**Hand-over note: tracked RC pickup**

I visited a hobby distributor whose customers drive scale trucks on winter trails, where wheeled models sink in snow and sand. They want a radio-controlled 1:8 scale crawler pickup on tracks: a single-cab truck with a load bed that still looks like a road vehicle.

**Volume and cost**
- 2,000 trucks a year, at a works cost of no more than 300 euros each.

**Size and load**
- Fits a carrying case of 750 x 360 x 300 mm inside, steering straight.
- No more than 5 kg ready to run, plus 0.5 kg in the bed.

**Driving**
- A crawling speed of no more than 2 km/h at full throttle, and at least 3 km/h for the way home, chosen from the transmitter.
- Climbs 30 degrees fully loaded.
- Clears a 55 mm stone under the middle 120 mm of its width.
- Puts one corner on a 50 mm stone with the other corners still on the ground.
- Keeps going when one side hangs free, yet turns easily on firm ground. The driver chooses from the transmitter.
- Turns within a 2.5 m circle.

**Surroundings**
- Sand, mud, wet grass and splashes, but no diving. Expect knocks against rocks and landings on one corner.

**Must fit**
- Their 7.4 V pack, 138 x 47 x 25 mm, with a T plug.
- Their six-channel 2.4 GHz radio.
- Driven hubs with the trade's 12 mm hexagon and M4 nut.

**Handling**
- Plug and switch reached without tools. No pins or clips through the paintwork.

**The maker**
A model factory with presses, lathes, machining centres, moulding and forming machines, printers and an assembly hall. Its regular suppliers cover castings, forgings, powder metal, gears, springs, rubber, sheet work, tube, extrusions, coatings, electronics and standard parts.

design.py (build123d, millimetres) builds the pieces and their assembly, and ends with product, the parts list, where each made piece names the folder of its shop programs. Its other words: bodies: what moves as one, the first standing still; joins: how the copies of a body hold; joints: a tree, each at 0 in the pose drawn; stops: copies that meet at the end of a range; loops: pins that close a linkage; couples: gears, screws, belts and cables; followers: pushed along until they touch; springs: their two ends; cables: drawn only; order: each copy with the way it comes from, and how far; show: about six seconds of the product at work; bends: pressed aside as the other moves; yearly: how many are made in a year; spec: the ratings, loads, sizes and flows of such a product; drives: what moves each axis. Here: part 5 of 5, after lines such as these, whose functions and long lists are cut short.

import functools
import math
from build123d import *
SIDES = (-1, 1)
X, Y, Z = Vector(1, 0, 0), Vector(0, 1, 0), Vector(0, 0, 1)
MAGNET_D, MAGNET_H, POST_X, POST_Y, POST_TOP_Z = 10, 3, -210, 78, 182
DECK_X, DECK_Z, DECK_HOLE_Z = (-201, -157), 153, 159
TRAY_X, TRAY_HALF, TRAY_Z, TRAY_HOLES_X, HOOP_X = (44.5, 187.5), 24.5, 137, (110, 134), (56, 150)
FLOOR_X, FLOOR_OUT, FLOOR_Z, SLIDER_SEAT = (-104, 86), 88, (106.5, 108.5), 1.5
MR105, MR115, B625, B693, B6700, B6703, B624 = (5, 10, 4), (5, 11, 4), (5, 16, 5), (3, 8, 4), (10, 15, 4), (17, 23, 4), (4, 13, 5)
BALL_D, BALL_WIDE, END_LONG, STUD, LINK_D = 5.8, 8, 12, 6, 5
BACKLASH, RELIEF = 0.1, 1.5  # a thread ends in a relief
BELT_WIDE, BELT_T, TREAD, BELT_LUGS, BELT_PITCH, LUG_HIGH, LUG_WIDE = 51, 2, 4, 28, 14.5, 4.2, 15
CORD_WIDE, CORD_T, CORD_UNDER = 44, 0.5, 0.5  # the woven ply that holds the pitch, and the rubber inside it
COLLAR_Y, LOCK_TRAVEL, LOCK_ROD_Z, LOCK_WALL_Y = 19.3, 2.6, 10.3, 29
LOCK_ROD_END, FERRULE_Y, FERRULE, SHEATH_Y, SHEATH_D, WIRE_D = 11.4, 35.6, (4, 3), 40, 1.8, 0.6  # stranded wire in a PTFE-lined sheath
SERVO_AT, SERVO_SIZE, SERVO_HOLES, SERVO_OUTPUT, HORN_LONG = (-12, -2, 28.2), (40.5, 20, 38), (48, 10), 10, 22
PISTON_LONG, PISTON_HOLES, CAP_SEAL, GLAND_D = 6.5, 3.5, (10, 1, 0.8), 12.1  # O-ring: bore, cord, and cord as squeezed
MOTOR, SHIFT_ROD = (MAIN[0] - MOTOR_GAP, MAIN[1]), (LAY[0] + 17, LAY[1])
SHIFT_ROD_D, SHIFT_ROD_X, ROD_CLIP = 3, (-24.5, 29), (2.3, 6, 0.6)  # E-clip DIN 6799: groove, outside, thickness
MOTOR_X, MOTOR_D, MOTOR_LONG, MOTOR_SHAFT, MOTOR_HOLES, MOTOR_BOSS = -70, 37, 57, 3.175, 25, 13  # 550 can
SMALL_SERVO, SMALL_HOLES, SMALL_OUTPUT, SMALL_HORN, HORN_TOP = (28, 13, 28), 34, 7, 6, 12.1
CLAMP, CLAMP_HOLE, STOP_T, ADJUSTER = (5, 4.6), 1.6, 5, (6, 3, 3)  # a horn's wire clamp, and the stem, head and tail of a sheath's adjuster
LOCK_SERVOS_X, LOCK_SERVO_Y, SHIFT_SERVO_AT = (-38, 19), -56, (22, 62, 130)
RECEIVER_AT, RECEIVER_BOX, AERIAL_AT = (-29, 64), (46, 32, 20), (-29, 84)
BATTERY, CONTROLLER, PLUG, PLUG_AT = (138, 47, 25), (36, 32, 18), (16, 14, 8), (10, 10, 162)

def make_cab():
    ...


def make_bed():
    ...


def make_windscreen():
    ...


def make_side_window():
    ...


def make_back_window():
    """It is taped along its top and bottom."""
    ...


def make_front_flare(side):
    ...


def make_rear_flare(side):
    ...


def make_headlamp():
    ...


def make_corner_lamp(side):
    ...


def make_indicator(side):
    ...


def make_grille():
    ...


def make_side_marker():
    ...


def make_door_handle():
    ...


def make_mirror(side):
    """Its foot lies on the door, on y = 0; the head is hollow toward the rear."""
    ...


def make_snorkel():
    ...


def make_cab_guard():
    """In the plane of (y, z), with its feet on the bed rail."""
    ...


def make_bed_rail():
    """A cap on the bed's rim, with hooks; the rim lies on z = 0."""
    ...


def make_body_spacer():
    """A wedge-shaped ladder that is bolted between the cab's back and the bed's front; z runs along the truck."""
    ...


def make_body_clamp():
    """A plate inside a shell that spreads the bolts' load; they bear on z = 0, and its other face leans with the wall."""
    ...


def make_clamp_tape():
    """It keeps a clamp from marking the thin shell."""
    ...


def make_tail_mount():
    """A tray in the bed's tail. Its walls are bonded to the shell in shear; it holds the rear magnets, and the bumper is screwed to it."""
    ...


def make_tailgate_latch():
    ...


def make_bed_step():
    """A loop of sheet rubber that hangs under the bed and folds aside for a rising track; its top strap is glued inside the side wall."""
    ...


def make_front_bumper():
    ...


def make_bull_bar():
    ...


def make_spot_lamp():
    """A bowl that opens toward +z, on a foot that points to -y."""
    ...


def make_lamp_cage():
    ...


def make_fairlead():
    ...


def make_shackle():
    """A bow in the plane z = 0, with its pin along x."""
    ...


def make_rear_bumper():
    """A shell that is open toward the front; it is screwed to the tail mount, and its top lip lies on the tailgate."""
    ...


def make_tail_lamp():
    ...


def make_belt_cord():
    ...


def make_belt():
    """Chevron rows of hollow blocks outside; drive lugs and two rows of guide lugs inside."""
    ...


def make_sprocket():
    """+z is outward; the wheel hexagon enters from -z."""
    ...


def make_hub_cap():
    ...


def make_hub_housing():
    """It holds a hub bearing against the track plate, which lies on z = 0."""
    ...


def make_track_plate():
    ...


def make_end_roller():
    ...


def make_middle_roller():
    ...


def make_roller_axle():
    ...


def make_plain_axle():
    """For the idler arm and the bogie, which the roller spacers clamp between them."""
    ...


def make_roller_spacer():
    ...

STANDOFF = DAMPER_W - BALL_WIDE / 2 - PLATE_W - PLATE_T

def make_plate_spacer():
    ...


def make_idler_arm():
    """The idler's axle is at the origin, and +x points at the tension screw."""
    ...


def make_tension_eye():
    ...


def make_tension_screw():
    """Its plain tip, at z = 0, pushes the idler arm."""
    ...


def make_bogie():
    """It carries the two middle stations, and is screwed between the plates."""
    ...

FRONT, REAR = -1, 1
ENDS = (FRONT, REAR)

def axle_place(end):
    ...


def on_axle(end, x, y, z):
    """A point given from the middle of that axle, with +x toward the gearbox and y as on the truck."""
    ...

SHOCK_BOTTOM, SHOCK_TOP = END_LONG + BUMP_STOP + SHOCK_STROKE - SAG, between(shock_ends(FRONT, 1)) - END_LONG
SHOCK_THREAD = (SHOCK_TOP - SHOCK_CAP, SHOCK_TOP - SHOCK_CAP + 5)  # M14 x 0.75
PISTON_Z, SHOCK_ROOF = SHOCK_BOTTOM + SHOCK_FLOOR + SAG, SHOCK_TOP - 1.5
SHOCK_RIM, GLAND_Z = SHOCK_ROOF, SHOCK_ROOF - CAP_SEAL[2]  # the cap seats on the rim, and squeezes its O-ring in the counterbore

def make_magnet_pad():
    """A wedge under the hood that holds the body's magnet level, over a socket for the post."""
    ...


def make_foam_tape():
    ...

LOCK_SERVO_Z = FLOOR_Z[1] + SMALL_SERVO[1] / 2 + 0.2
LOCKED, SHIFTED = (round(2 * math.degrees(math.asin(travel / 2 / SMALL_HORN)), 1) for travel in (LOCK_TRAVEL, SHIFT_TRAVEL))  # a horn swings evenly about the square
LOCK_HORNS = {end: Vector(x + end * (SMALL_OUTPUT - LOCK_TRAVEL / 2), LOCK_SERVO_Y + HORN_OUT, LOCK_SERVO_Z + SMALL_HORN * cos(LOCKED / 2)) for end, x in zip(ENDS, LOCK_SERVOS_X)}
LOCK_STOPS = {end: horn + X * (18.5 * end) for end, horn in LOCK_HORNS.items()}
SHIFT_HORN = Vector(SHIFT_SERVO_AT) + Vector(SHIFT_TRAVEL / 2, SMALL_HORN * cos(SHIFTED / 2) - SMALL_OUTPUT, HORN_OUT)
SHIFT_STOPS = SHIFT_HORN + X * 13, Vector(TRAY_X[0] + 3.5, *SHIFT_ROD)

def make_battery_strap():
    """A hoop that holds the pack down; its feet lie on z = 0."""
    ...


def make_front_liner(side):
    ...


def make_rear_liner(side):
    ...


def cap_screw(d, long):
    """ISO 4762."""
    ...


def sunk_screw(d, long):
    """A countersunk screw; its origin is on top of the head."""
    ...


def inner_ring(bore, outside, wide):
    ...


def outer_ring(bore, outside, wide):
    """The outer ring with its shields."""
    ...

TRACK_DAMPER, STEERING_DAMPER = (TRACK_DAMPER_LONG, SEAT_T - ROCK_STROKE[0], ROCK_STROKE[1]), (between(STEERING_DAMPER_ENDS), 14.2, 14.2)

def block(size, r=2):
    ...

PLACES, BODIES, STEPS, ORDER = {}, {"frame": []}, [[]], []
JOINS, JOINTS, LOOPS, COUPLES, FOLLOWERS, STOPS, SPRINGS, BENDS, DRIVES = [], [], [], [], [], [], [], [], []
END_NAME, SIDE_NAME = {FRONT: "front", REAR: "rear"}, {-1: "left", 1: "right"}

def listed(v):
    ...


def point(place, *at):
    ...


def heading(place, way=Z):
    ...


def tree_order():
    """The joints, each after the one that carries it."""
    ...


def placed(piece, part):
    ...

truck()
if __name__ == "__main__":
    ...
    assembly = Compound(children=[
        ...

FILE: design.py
        *placed("Sunk screw 2.2x6.5", sunk_screw(2.2, 6.5)),  # Sunk screw 2.2x6.5
        *placed("Right front liner", make_front_liner(1)),  # Right front liner
        *placed("Right rear liner", make_rear_liner(1)),  # Right rear liner
        *placed("Front bumper", make_front_bumper()),  # Front bumper
        *placed("Spot lamp", make_spot_lamp()),  # Spot lamp
        *placed("Lamp cage", make_lamp_cage()),  # Lamp cage
        *placed("Bull bar", make_bull_bar()),  # Bull bar
        *placed("Fairlead", make_fairlead()),  # Fairlead
        *placed("Shackle", make_shackle()),  # Shackle
        *placed("Battery", block(BATTERY, 5)),  # Battery
        *placed("Battery strap", make_battery_strap()),  # Battery strap
        *placed("T plug", block(PLUG, 1)),  # T plug
        *placed("Tension eye", make_tension_eye()),  # Tension eye
        *placed("Tension screw", make_tension_screw()),  # Tension screw
        *placed("Idler arm", make_idler_arm()),  # Idler arm
        *placed("Track plate", make_track_plate()),  # Track plate
        *placed("Plate spacer", make_plate_spacer()),  # Plate spacer
        *placed("Bogie", make_bogie()),  # Bogie
        *placed("Roller axle", make_roller_axle()),  # Roller axle
        *placed("Plain axle", make_plain_axle()),  # Plain axle
        *placed("Sprocket", make_sprocket()),  # Sprocket
        *placed("6703 inner ring", inner_ring(*B6703)),  # 6703 inner ring
        *placed("6703 outer ring", outer_ring(*B6703)),  # 6703 outer ring
        *placed("Hub housing", make_hub_housing()),  # Hub housing
        *placed("Cap screw M2x5", cap_screw(2, 5)),  # Cap screw M2x5
        *placed("Roller spacer", make_roller_spacer()),  # Roller spacer
        *placed("End roller", make_end_roller()),  # End roller
        *placed("624 inner ring", inner_ring(*B624)),  # 624 inner ring
        *placed("624 outer ring", outer_ring(*B624)),  # 624 outer ring
        *placed("Middle roller", make_middle_roller()),  # Middle roller
        *placed("Belt", make_belt()),  # Belt
        *placed("Belt cord", make_belt_cord()),  # Belt cord
        *placed("Hub cap", make_hub_cap()),  # Hub cap
        *placed("Bed", make_bed()),  # Bed
        *placed("Bed rail", make_bed_rail()),  # Bed rail
        *placed("Cab guard", make_cab_guard()),  # Cab guard
        *placed("Left rear flare", make_rear_flare(-1)),  # Left rear flare
        *placed("Right rear flare", make_rear_flare(1)),  # Right rear flare
        *placed("Bed step", make_bed_step()),  # Bed step
        *placed("Tailgate latch", make_tailgate_latch()),  # Tailgate latch
        *placed("Rear bumper", make_rear_bumper()),  # Rear bumper
        *placed("Tail lamp", make_tail_lamp()),  # Tail lamp
        *placed("Body spacer", make_body_spacer()),  # Body spacer
        *placed("Body clamp", make_body_clamp()),  # Body clamp
        *placed("Tail mount", make_tail_mount()),  # Tail mount
        *placed("Cab", make_cab()),  # Cab
        *placed("Windscreen", make_windscreen()),  # Windscreen
        *placed("Side window", make_side_window()),  # Side window
        *placed("Back window", make_back_window()),  # Back window
        *placed("Left front flare", make_front_flare(-1)),  # Left front flare
        *placed("Right front flare", make_front_flare(1)),  # Right front flare
        *placed("Grille", make_grille()),  # Grille
        *placed("Headlamp", make_headlamp()),  # Headlamp
        *placed("Side marker", make_side_marker()),  # Side marker
        *placed("Door handle", make_door_handle()),  # Door handle
        *placed("Snorkel", make_snorkel()),  # Snorkel
        *placed("Left corner lamp", make_corner_lamp(-1)),  # Left corner lamp
        *placed("Left indicator", make_indicator(-1)),  # Left indicator
        *placed("Left mirror", make_mirror(-1)),  # Left mirror
        *placed("Foam tape", make_foam_tape()),  # Foam tape
        *placed("Clamp tape", make_clamp_tape()),  # Clamp tape
        *placed("Magnet pad", make_magnet_pad()),  # Magnet pad
        *placed("Right corner lamp", make_corner_lamp(1)),  # Right corner lamp
        *placed("Right indicator", make_indicator(1)),  # Right indicator
        *placed("Right mirror", make_mirror(1)),  # Right mirror
    ])

# ================================================================ Product
MADE = {
    ("PVC", "#6b675e paint"): ["Cab", "Bed"],
    ("PET", "clear"): ["Windscreen", "Side window", "Back window"],
    ("ABS", "#26272b plastic"): ["Left front flare", "Right front flare", "Left rear flare", "Right rear flare", "Left mirror", "Right mirror", "Snorkel", "Cab guard", "Bed rail", "Tailgate latch", "Body spacer", "Body clamp", "Tail mount", "Magnet pad", "Rear bumper", "Spot lamp", "Lamp cage", "Receiver lid"],
    ("ABS", "chrome"): ["Grille", "Door handle"],
    ("PC", "#dfe3e8 plastic"): ["Headlamp", "Left corner lamp", "Right corner lamp"],
    ("PC", "#e8960f plastic"): ["Left indicator", "Right indicator", "Side marker", "Tail lamp"],
    ("PP", "#1c1c1e plastic"): ["Left front liner", "Right front liner", "Left rear liner", "Right rear liner"],
    ("PA6", "#303236 plastic"): ["Front bumper", "Bull bar", "Fairlead", "Shackle"],
    ("PA6-GF30", "#1c1c1e plastic"): ["Skid plate", "Shock tower", "Tower brace", "Controller deck", "Body post", "Body bar", "Panhard bracket", "Battery tray", "Battery strap", "Left floor", "Right floor", "Left rock slider", "Right rock slider", "Sprocket", "Hub cap", "Hub housing", "End roller", "Middle roller", "Idler arm", "Tension eye", "Bogie"],
    ("PA6-GF30", "#5d605f plastic"): ["Axle housing", "Front axle cover", "Rear axle cover", "Left knuckle", "Right knuckle", "Steering yoke", "Rear portal", "Portal cover", "Front case", "Rear case", "Spur housing"],
    ("acetal (POM)", "white plastic"): ["Spur gear", "Piston", "Rod guide", "Bump stop"],
    ("phenolic laminate", "#6b4a2b plastic"): ["Slipper pad"],
    ("rubber NR", "black rubber"): ["Belt"],
    ("rubber NBR", "black rubber"): ["Shock boot"],
    ("rubber NBR", "#26272b rubber"): ["Bed step"],
    ("aluminium 6061-T6", "#18181a anodised aluminium"): ["Rail", "Shock cap", "Damper arm", "Plate spacer", "Roller spacer", "Spring seat"],
    ("aluminium 6061-T6", "#a8946f anodised aluminium"): ["Track plate", "Motor plate", "Lower link", "Upper link", "Tie rod", "Drag link", "Panhard rod", "Shock body", "Cross rod", "Hex hub"],
    ("aluminium 6061-T6", "aluminium"): ["Slipper sleeve"],
    ("phosphor bronze", "bronze"): ["Gear bush", "Spur bush"],
    ("zinc", "zinc"): ["Carrier"],
    ("sintered steel", "steel"): ["Low pinion", "High pinion", "Low gear", "High gear", "Final gear", "Portal pinion", "Portal gear"],
    ("alloy steel 42CrMo4", "steel"): ["Ring gear", "Drive pinion", "Side gear", "Planet gear", "Lock fork", "Shift fork"],
    ("alloy steel 42CrMo4", "blackened steel"): ["Main shaft", "Lay shaft", "Output shaft", "Dog ring", "Lock collar", "Motor pinion", "Half shaft", "Portal shaft", "Stub axle", "Drive cup", "Joint barrel", "Propeller sleeve", "Propeller shaft"],
    ("stainless steel 303", "stainless steel"): ["Tension screw", "Shift rod", "Shock rod", "Kingpin bush"],
    ("stainless steel 304", "stainless steel"): ["Roller axle", "Plain axle"],
    ("stainless steel 430", "stainless steel"): ["Slipper plate"],
    ("spring steel", "blackened steel"): ["Shock spring", "Damper spring", "Lock spring", "Shift spring", "Saver spring", "Slipper spring"],
}
STANDARD = {"Screw": "ISO7380", "Tapping screw": "TAPPING", "Cap screw": "ISO4762", "Sunk screw": "ISO10642", "Set screw": "ISO4026", "Pin": "ISO2338", "Locknut": "ISO10511", "Washer": "ISO7089", "Insert": "INSERT", "E-clip": "DIN6799"}


def thread(male, d, pitch, a, b):
    return {"male": male, "d": d, "pitch": pitch, "from": list(a), "to": list(b)}


def unit(name, material, finish, grams, *threads):
    return {"bought": name, "material": material, "finish": finish, "grams": grams, **({"threads": list(threads)} if threads else {})}


def stud(z0, z1, male=True):
    return thread(male, 3, 0.5, (0, 0, z0), (0, 0, z1))


ROD_END, MOTOR_NAME = "M3 rod end with 5.8 mm hollow ball", "brushed motor 550, 23 turns, 7.4 V 45 W"
STEERING_NAME, SERVO_NAME = "waterproof standard servo 15 kg cm 6 V, with horn", "waterproof mini servo 17 g 0.9 kg cm 6 V, with horn"
PIECES = {name: {"folder": name.lower().replace(" ", "_"), "material": material, "finish": finish} for (material, finish), names in MADE.items() for name in names}
PIECES.update({name: {"bought": f"{STANDARD[kind]} {size}", "finish": {"Locknut": "steel", "Pin": "steel", "Washer": "steel", "Insert": "brass"}.get(kind, "blackened steel")}
               for name in PLACES for kind, _, size in [name.rpartition(" ")] if kind in STANDARD and name not in PIECES})
for ring, share in (("inner", 0.3), ("outer", 0.7)):
    PIECES[f"624 {ring} ring"] = {"bought": "BEARING 624"}
    for kind, seals, size, grams in (("MR105", "-2RS", MR105, 1.3), ("MR115", "-2RS", MR115, 1.5), ("693", "-2RS", B693, 0.8), ("6700", "-2RS", B6700, 1.9), ("625", "-2RS", B625, 5), ("6703", "", B6703, 4)):
        PIECES[f"{kind} {ring} ring"] = unit("ball bearing {}{} {}x{}x{}".format(kind, seals, *size), "bearing steel 100Cr6", "steel", round(share * grams, 1))
for kind, (long, *_) in (("Track damper", TRACK_DAMPER), ("Steering damper", STEERING_DAMPER)):
    PIECES[f"{kind} body"] = unit(f"mini oil damper {long:.0f} mm", "aluminium 6061-T6", "#3a342a anodised aluminium", 4, stud(END_LONG - STUD, END_LONG))
    PIECES[f"{kind} rod"] = unit(f"mini oil damper {long:.0f} mm", "stainless steel 304", "steel", 2, stud(long - END_LONG, long - END_LONG + STUD))
PIECES.update({
    "Pin 1.5x10": unit("hardened and ground dowel pin ISO 8734 1.5x10", "bearing steel 100Cr6", "steel", 0.14),
    "Pin 2x18": unit("hardened and ground dowel pin ISO 8734 2x18", "bearing steel 100Cr6", "steel", 0.44),
    "Sunk screw M2x8": unit("countersunk screw M2x8", "bolt steel 23MnB4", "blackened steel", 0.2, thread(True, 2, 0.4, (0, 0, -1), (0, 0, -8))),
    "Sunk screw 2.2x6.5": unit("countersunk tapping screw 2.2x6.5", "bolt steel 23MnB4", "blackened steel", 0.2, thread(True, 2.2, -0.8, (0, 0, -1), (0, 0, -6.5))),
    "Ring magnet": unit(f"neodymium ring magnet {MAGNET_D} x {MAGNET_H}, countersunk", "neodymium", "chrome", 1.6),
    f"Standoff M3x{STANDOFF:g}": unit(f"hexagon spacer M3 x {STANDOFF:g}, 5.5 across flats", "brass C360", "chrome", 1, stud(STANDOFF, 0, False)),
    "Rod end": unit(ROD_END, "PA6", "black plastic", 0.4, stud(END_LONG, END_LONG - STUD - 0.8, False)),
    "Pivot ball": unit(ROD_END, "stainless steel 304", "steel", 0.6),
    "Motor": unit(MOTOR_NAME, "steel DC01", "black paint", 215, *(thread(False, 3, 0.5, (0, s * MOTOR_HOLES / 2, 0), (0, s * MOTOR_HOLES / 2, -4.5)) for s in SIDES)),
    "Motor shaft": unit(MOTOR_NAME, "steel C45", "steel", 4),
    "Steering servo": unit(STEERING_NAME, "PA6", "black plastic", 54),
    "Steering horn": unit(STEERING_NAME, "aluminium 6061-T6", "black paint", 4, thread(False, 3, 0.5, (0, HORN_LONG, 17.5), (0, HORN_LONG, 14.5))),
    "Small servo": unit(SERVO_NAME, "ABS", "black plastic", 16),
    "Small horn": unit(SERVO_NAME, "PA6", "black plastic", 1, thread(False, 2, 0.4, (0, SMALL_HORN, HORN_TOP), (0, SMALL_HORN, HORN_TOP - 1.6))),
    "Wire clamp": unit("linkage stopper M2 with grub screw", "brass C360", "chrome", 0.6, thread(True, 2, 0.4, (0, 0, 0), (0, 0, -1.6))),
    "Cable adjuster": unit("Bowden cable adjuster M3", "brass C360", "brass", 0.8, thread(True, 3, -0.5, (0, 0, 0), (0, 0, -ADJUSTER[0]))),
    "Sheath ferrule": unit(f"crimp ferrule {FERRULE[0]} x {FERRULE[1]} for Bowden sheath", "brass C260", "brass", 0.2),
    "Belt cord": unit(f"endless woven polyester belt {CORD_WIDE} x {CORD_T} x {BELT_LUGS * BELT_PITCH:g}", "fabric", "#3a3a3a rubber", 8),
    "Speed controller": unit("waterproof brushed speed controller 60 A 7.4 V with 6 V 3 A regulator, drag brake, heat and low-voltage cut-off", "ABS", "black plastic", 40),
    "Receiver": unit("receiver 2.4 GHz 6 channels 6 V with failsafe", "ABS", "black plastic", 9),
    "Switch": unit("waterproof slide switch of the speed controller", "ABS", "black plastic", 2),
    "Battery": unit("LiPo pack 7.4 V 5000 mAh with protection circuit and thermistor, T plug", "ABS", "#24262b plastic", 270),
    "T plug": unit("T plug and socket 60 A, keyed", "PA6", "#b3211c plastic", 4),
    "Aerial tube": unit("aerial tube 3 x 80 with cap", "PP", "black plastic", 1),
    "Foam tape": {**unit("double-sided foam tape, dot 12 x 0.6", "foam", "#6a6a6a rubber", 0.05), "flexible": True},
    "Clamp tape": {**unit("double-sided foam tape, pad 27 x 55 x 0.6", "foam", "#6a6a6a rubber", 0.4), "flexible": True},
    "Magnet": {"bought": f"MAGNET {MAGNET_D}x{MAGNET_H}"},
    "Cap seal": {"bought": f"ORING {CAP_SEAL[0]}x{CAP_SEAL[1]}"},
    "O-ring": {"bought": "ORING 2.9x1.5"},
})
PIECES["Shock rod"]["threads"] = [stud(END_LONG - STUD, END_LONG), stud(PISTON_Z, PISTON_Z + PISTON_LONG)]
PIECES["Piston"]["threads"] = [stud(0, PISTON_LONG, False)]
PIECES["Shock body"]["threads"] = [thread(True, 14, 0.75, (0, 0, SHOCK_THREAD[0] + RELIEF), (0, 0, SHOCK_RIM))]
PIECES["Shock cap"]["threads"] = [thread(False, 14, 0.75, (0, 0, SHOCK_THREAD[0]), (0, 0, SHOCK_THREAD[1])), stud(SHOCK_TOP + RELIEF, SHOCK_TOP + STUD)]
PIECES["Tension screw"]["threads"] = [stud(15, 26)]
PIECES["Tension eye"]["threads"] = [thread(False, 3, 0.5, (17, 0, 0), (8.5, 0, 0))]
PIECES["Shock boot"]["flexible"] = True


def cable(d, colour, *through):
    """through: (point, direction) on the frame, or (body, point, direction)."""
    stations = [("frame", *p) if len(p) == 2 else p for p in through]
    return {"d": d, "finish": f"{colour} rubber", "through": [[body, listed(at), listed(Vector(way).normalized())] for body, at, way in stations]}


def to_receiver(channel, *through):
    """The three cores of a flat lead (minus, 6 V, signal) that ends on its header, through the notch of the receiver's box."""
    x, wall, top = RECEIVER_AT[0] + 2.5 * (channel - 3), RECEIVER_AT[1] - RECEIVER_BOX[1] / 2, FLOOR_Z[1] + RECEIVER_BOX[2]
    stations = [("frame", *p) if len(p) == 2 else p for p in (*through, ((x, wall, top - 2), Y), ((x, wall + 9, FLOOR_Z[1] + 13), -Z))]
    beside = lambda way: Vector(way).cross(Z).normalized() if Vector(way).cross(Z).length else X
    return [cable(CORE_D, colour, *((body, Vector(at) + beside(way) * (k * CORE_D), way) for body, at, way in stations)) for k, colour in ((-1, "#5a3a22"), (0, "red"), (1, "#d9641e"))]


def pull_wire(horn, sheath, fork):
    """A wire from the clamp on a servo's horn to a fork's rod, and its sheath from end fitting to end fitting."""
    return [cable(WIRE_D, "#8a8c90", horn, *sheath, fork), cable(SHEATH_D, "black", *sheath)]


SHEATH_AT = STOP_T / 2 + 1 + ADJUSTER[1] + ADJUSTER[2]


def lock_wire(end, *through):
    name, place = END_NAME[end], axle_place(end)
    beside_bowl = [(f"{name} axle", point(place, *at), heading(place, way)) for at, way in (((22, 43, 23), (-1, 0.7, -0.3)), ((8, 49.5, 16), (-1, 0, -0.7)), ((0, SHEATH_Y, LOCK_ROD_Z), -Y), ((0, FERRULE_Y + 1, LOCK_ROD_Z), -Y))]
    fork_end = (f"{name} lock fork", point(place, 0, COLLAR_Y + 3.5 + LOCK_ROD_END, LOCK_ROD_Z), heading(place, -Y))
    return pull_wire((f"{name} lock", LOCK_HORNS[end], X * end), [(LOCK_STOPS[end] + X * (end * SHEATH_AT), X * end), *through, *beside_bowl], fork_end)


CONTROLLER_BACK, LEAD_Z, PLUG_Z = DECK_X[0] + 20 + CONTROLLER[0] / 2, DECK_Z + 8, PLUG_AT[2] + PLUG[2] / 2
TERMINAL_X, CORE_D = MOTOR_X - MOTOR_LONG - 6, 0.8
# Rails: 7.4 V, 60 A from the pack through the T plug to the speed controller; 6 V, 3 A from its regulator to the receiver and the four servos.
# The motor (35 A stalled) hangs on the controller's bridge by the yellow and blue leads; the slide switch cuts bridge and regulator.
# Receiver channels: 1 speed controller, 2 steering servo, 3 front lock servo, 4 rear lock servo, 5 shift servo; its failsafe stops the motor.
CABLES = [
    *(cable(2.6, colour, ((sum(TRAY_X) / 2 - BATTERY[0] / 2, y, TRAY_Z + 19), -X), ((PLUG_AT[0] + PLUG[0] / 2, y, PLUG_Z), -X)) for colour, y in (("red", 7), ("black", 13))),
    *(cable(2.6, colour, ((PLUG_AT[0] - PLUG[0] / 2, y, PLUG_Z), -X), ((-80, y + 4, PLUG_Z + 1), -X), ((CONTROLLER_BACK, y - 6, LEAD_Z), -X)) for colour, y in (("red", 7), ("black", 13))),
    cable(2.6, "yellow", ((CONTROLLER_BACK, -12, LEAD_Z), X), ((-144, -20, 150), (0.2, -0.2, -1)), ((TERMINAL_X, MOTOR[0] - 14, MOTOR[1]), X)),
    cable(2.6, "blue", ((CONTROLLER_BACK, -6, LEAD_Z), X), ((-144, 1, 150), (0.2, 0.3, -1)), ((TERMINAL_X, MOTOR[0] + 14, MOTOR[1]), X)),
    *(cable(1, colour, ((DECK_X[0] + 17, y, DECK_Z + 6), X), ((DECK_X[0] + y, CONTROLLER[1] / 2, DECK_Z + 6), -Y)) for colour, y in (("red", 24), ("black", 26))),
    *to_receiver(1, ((CONTROLLER_BACK, 13, LEAD_Z), X), ((-125, 26, 152), (1, 0.3, -0.3)), ((-85, 39, 138), (1, 0.2, -0.3)), ((-42, 41, 127), X)),
    *to_receiver(2, ("front axle", on_axle(FRONT, SERVO_AT[0] + 27, 14, SERVO_AT[2] + 4), X), ((-140, 24, 122), X), ((-100, 27, 132), (1, 0.3, 0.1)), ((-70, 37, 126), X), ((-40, 38, 125), X)),
    *(core for k, x in enumerate(LOCK_SERVOS_X) for core in to_receiver(
        3 + k, ((x, LOCK_SERVO_Y - 17, LOCK_SERVO_Z + SMALL_SERVO[1] / 2), Z), ((-16 + 4 * k, -40, 150), (0, 1, 0.5)), ((-16 + 4 * k, 12, 158), Y), ((-22 + 4 * k, 37, 134), (-0.4, 0.4, -1)))),
    *to_receiver(5, ((SHIFT_SERVO_AT[0] - SMALL_SERVO[1] / 2, SHIFT_SERVO_AT[1] - 8, FLOOR_Z[1] + 5), -X), ((-2, 43, 120), (-1, -0.3, 0.4)), ((-17, 41, 126), -X)),
    cable(0.8, "black", ((AERIAL_AT[0], RECEIVER_AT[1] + 7, FLOOR_Z[1] + 13), Z), ((AERIAL_AT[0], RECEIVER_AT[1] + 14, FLOOR_Z[1] + 18.8), Y), ((AERIAL_AT[0], AERIAL_AT[1] - 1.5, FLOOR_Z[1] + 18.8), Y)),
    *lock_wire(FRONT, ((-92, -39.8, 129), (-0.8, 0.6, 0.3)), ((-112, -14, 114.5), (-0.6, 1, -0.2)), ((-135, 17, 114), (-0.7, 1, 0))),
    *lock_wire(REAR, ((72, -35, 124), (1, 0.7, 0.1)), ((95, -26, 122), (1, 0, -0.2)), ((130, -29, 116), (1, -0.25, -0.2))),
    *pull_wire(("shift", SHIFT_HORN, X), [(SHIFT_STOPS[0] + X * SHEATH_AT, X), ((74, 41, 130), (0, -1, -0.55)), (SHIFT_STOPS[1] + X * SHEATH_AT, -X)], ("shift rod", (SHIFT_ROD_X[1], *SHIFT_ROD), -X)),
]


def pose(front=(0, 0), rear=(0, 0), rock=(0, 0), **more):
    move = {"front long side": 0, "rear long side": 0, **{name.replace("_", " "): value for name, value in more.items()}}
    for end, strokes, rocked in zip(ENDS, (front, rear), rock):
        for s, stroke in zip(SIDES, strokes):
            move.update({f"{END_NAME[end]} {SIDE_NAME[s]} shock rod": stroke, f"{END_NAME[end]} {SIDE_NAME[s]} damper rod": rocked})
    return move


SHOW = [
    {"move": pose(motor=0, steering=0, shift=SHIFTED, front_lock=LOCKED, rear_lock=LOCKED), "seconds": 0.5},
    {"move": pose(shift=0, front_lock=0, rear_lock=0), "seconds": 0.5},
    {"move": pose(motor=-7000, steering=30), "seconds": 1.2, "steady": True},
    {"move": pose(motor=-14000, steering=-30), "seconds": 1.4, "steady": True},
    {"move": pose((12, 2), (-4, 4), rock=(3, 0), motor=-19000, steering=0), "seconds": 1, "steady": True},
    {"move": pose((4, -4), (2, 12), rock=(0, -3), motor=-24000), "seconds": 1, "steady": True},
    {"move": pose(motor=-28000), "seconds": 0.8, "steady": True},
]

product = {
    "name": "Tracked 1:8 scale crawler pickup",
    "yearly": 2000,
    "pieces": PIECES,
    "bodies": BODIES,
    "joins": JOINS,
    "joints": tree_order(),
    "stops": STOPS,
    "loops": LOOPS,
    "couples": COUPLES,
    "followers": FOLLOWERS,
    "springs": SPRINGS,
    "bends": BENDS,
    "drives": DRIVES,
    "cables": CABLES,
    "order": ORDER,
    "show": SHOW,
    "spec": {"size": [648, None, None], "grams": 4100, "volts": 7.4, "loads": [{"joint": "front long side", "newton_metres": 1.7}]},
}
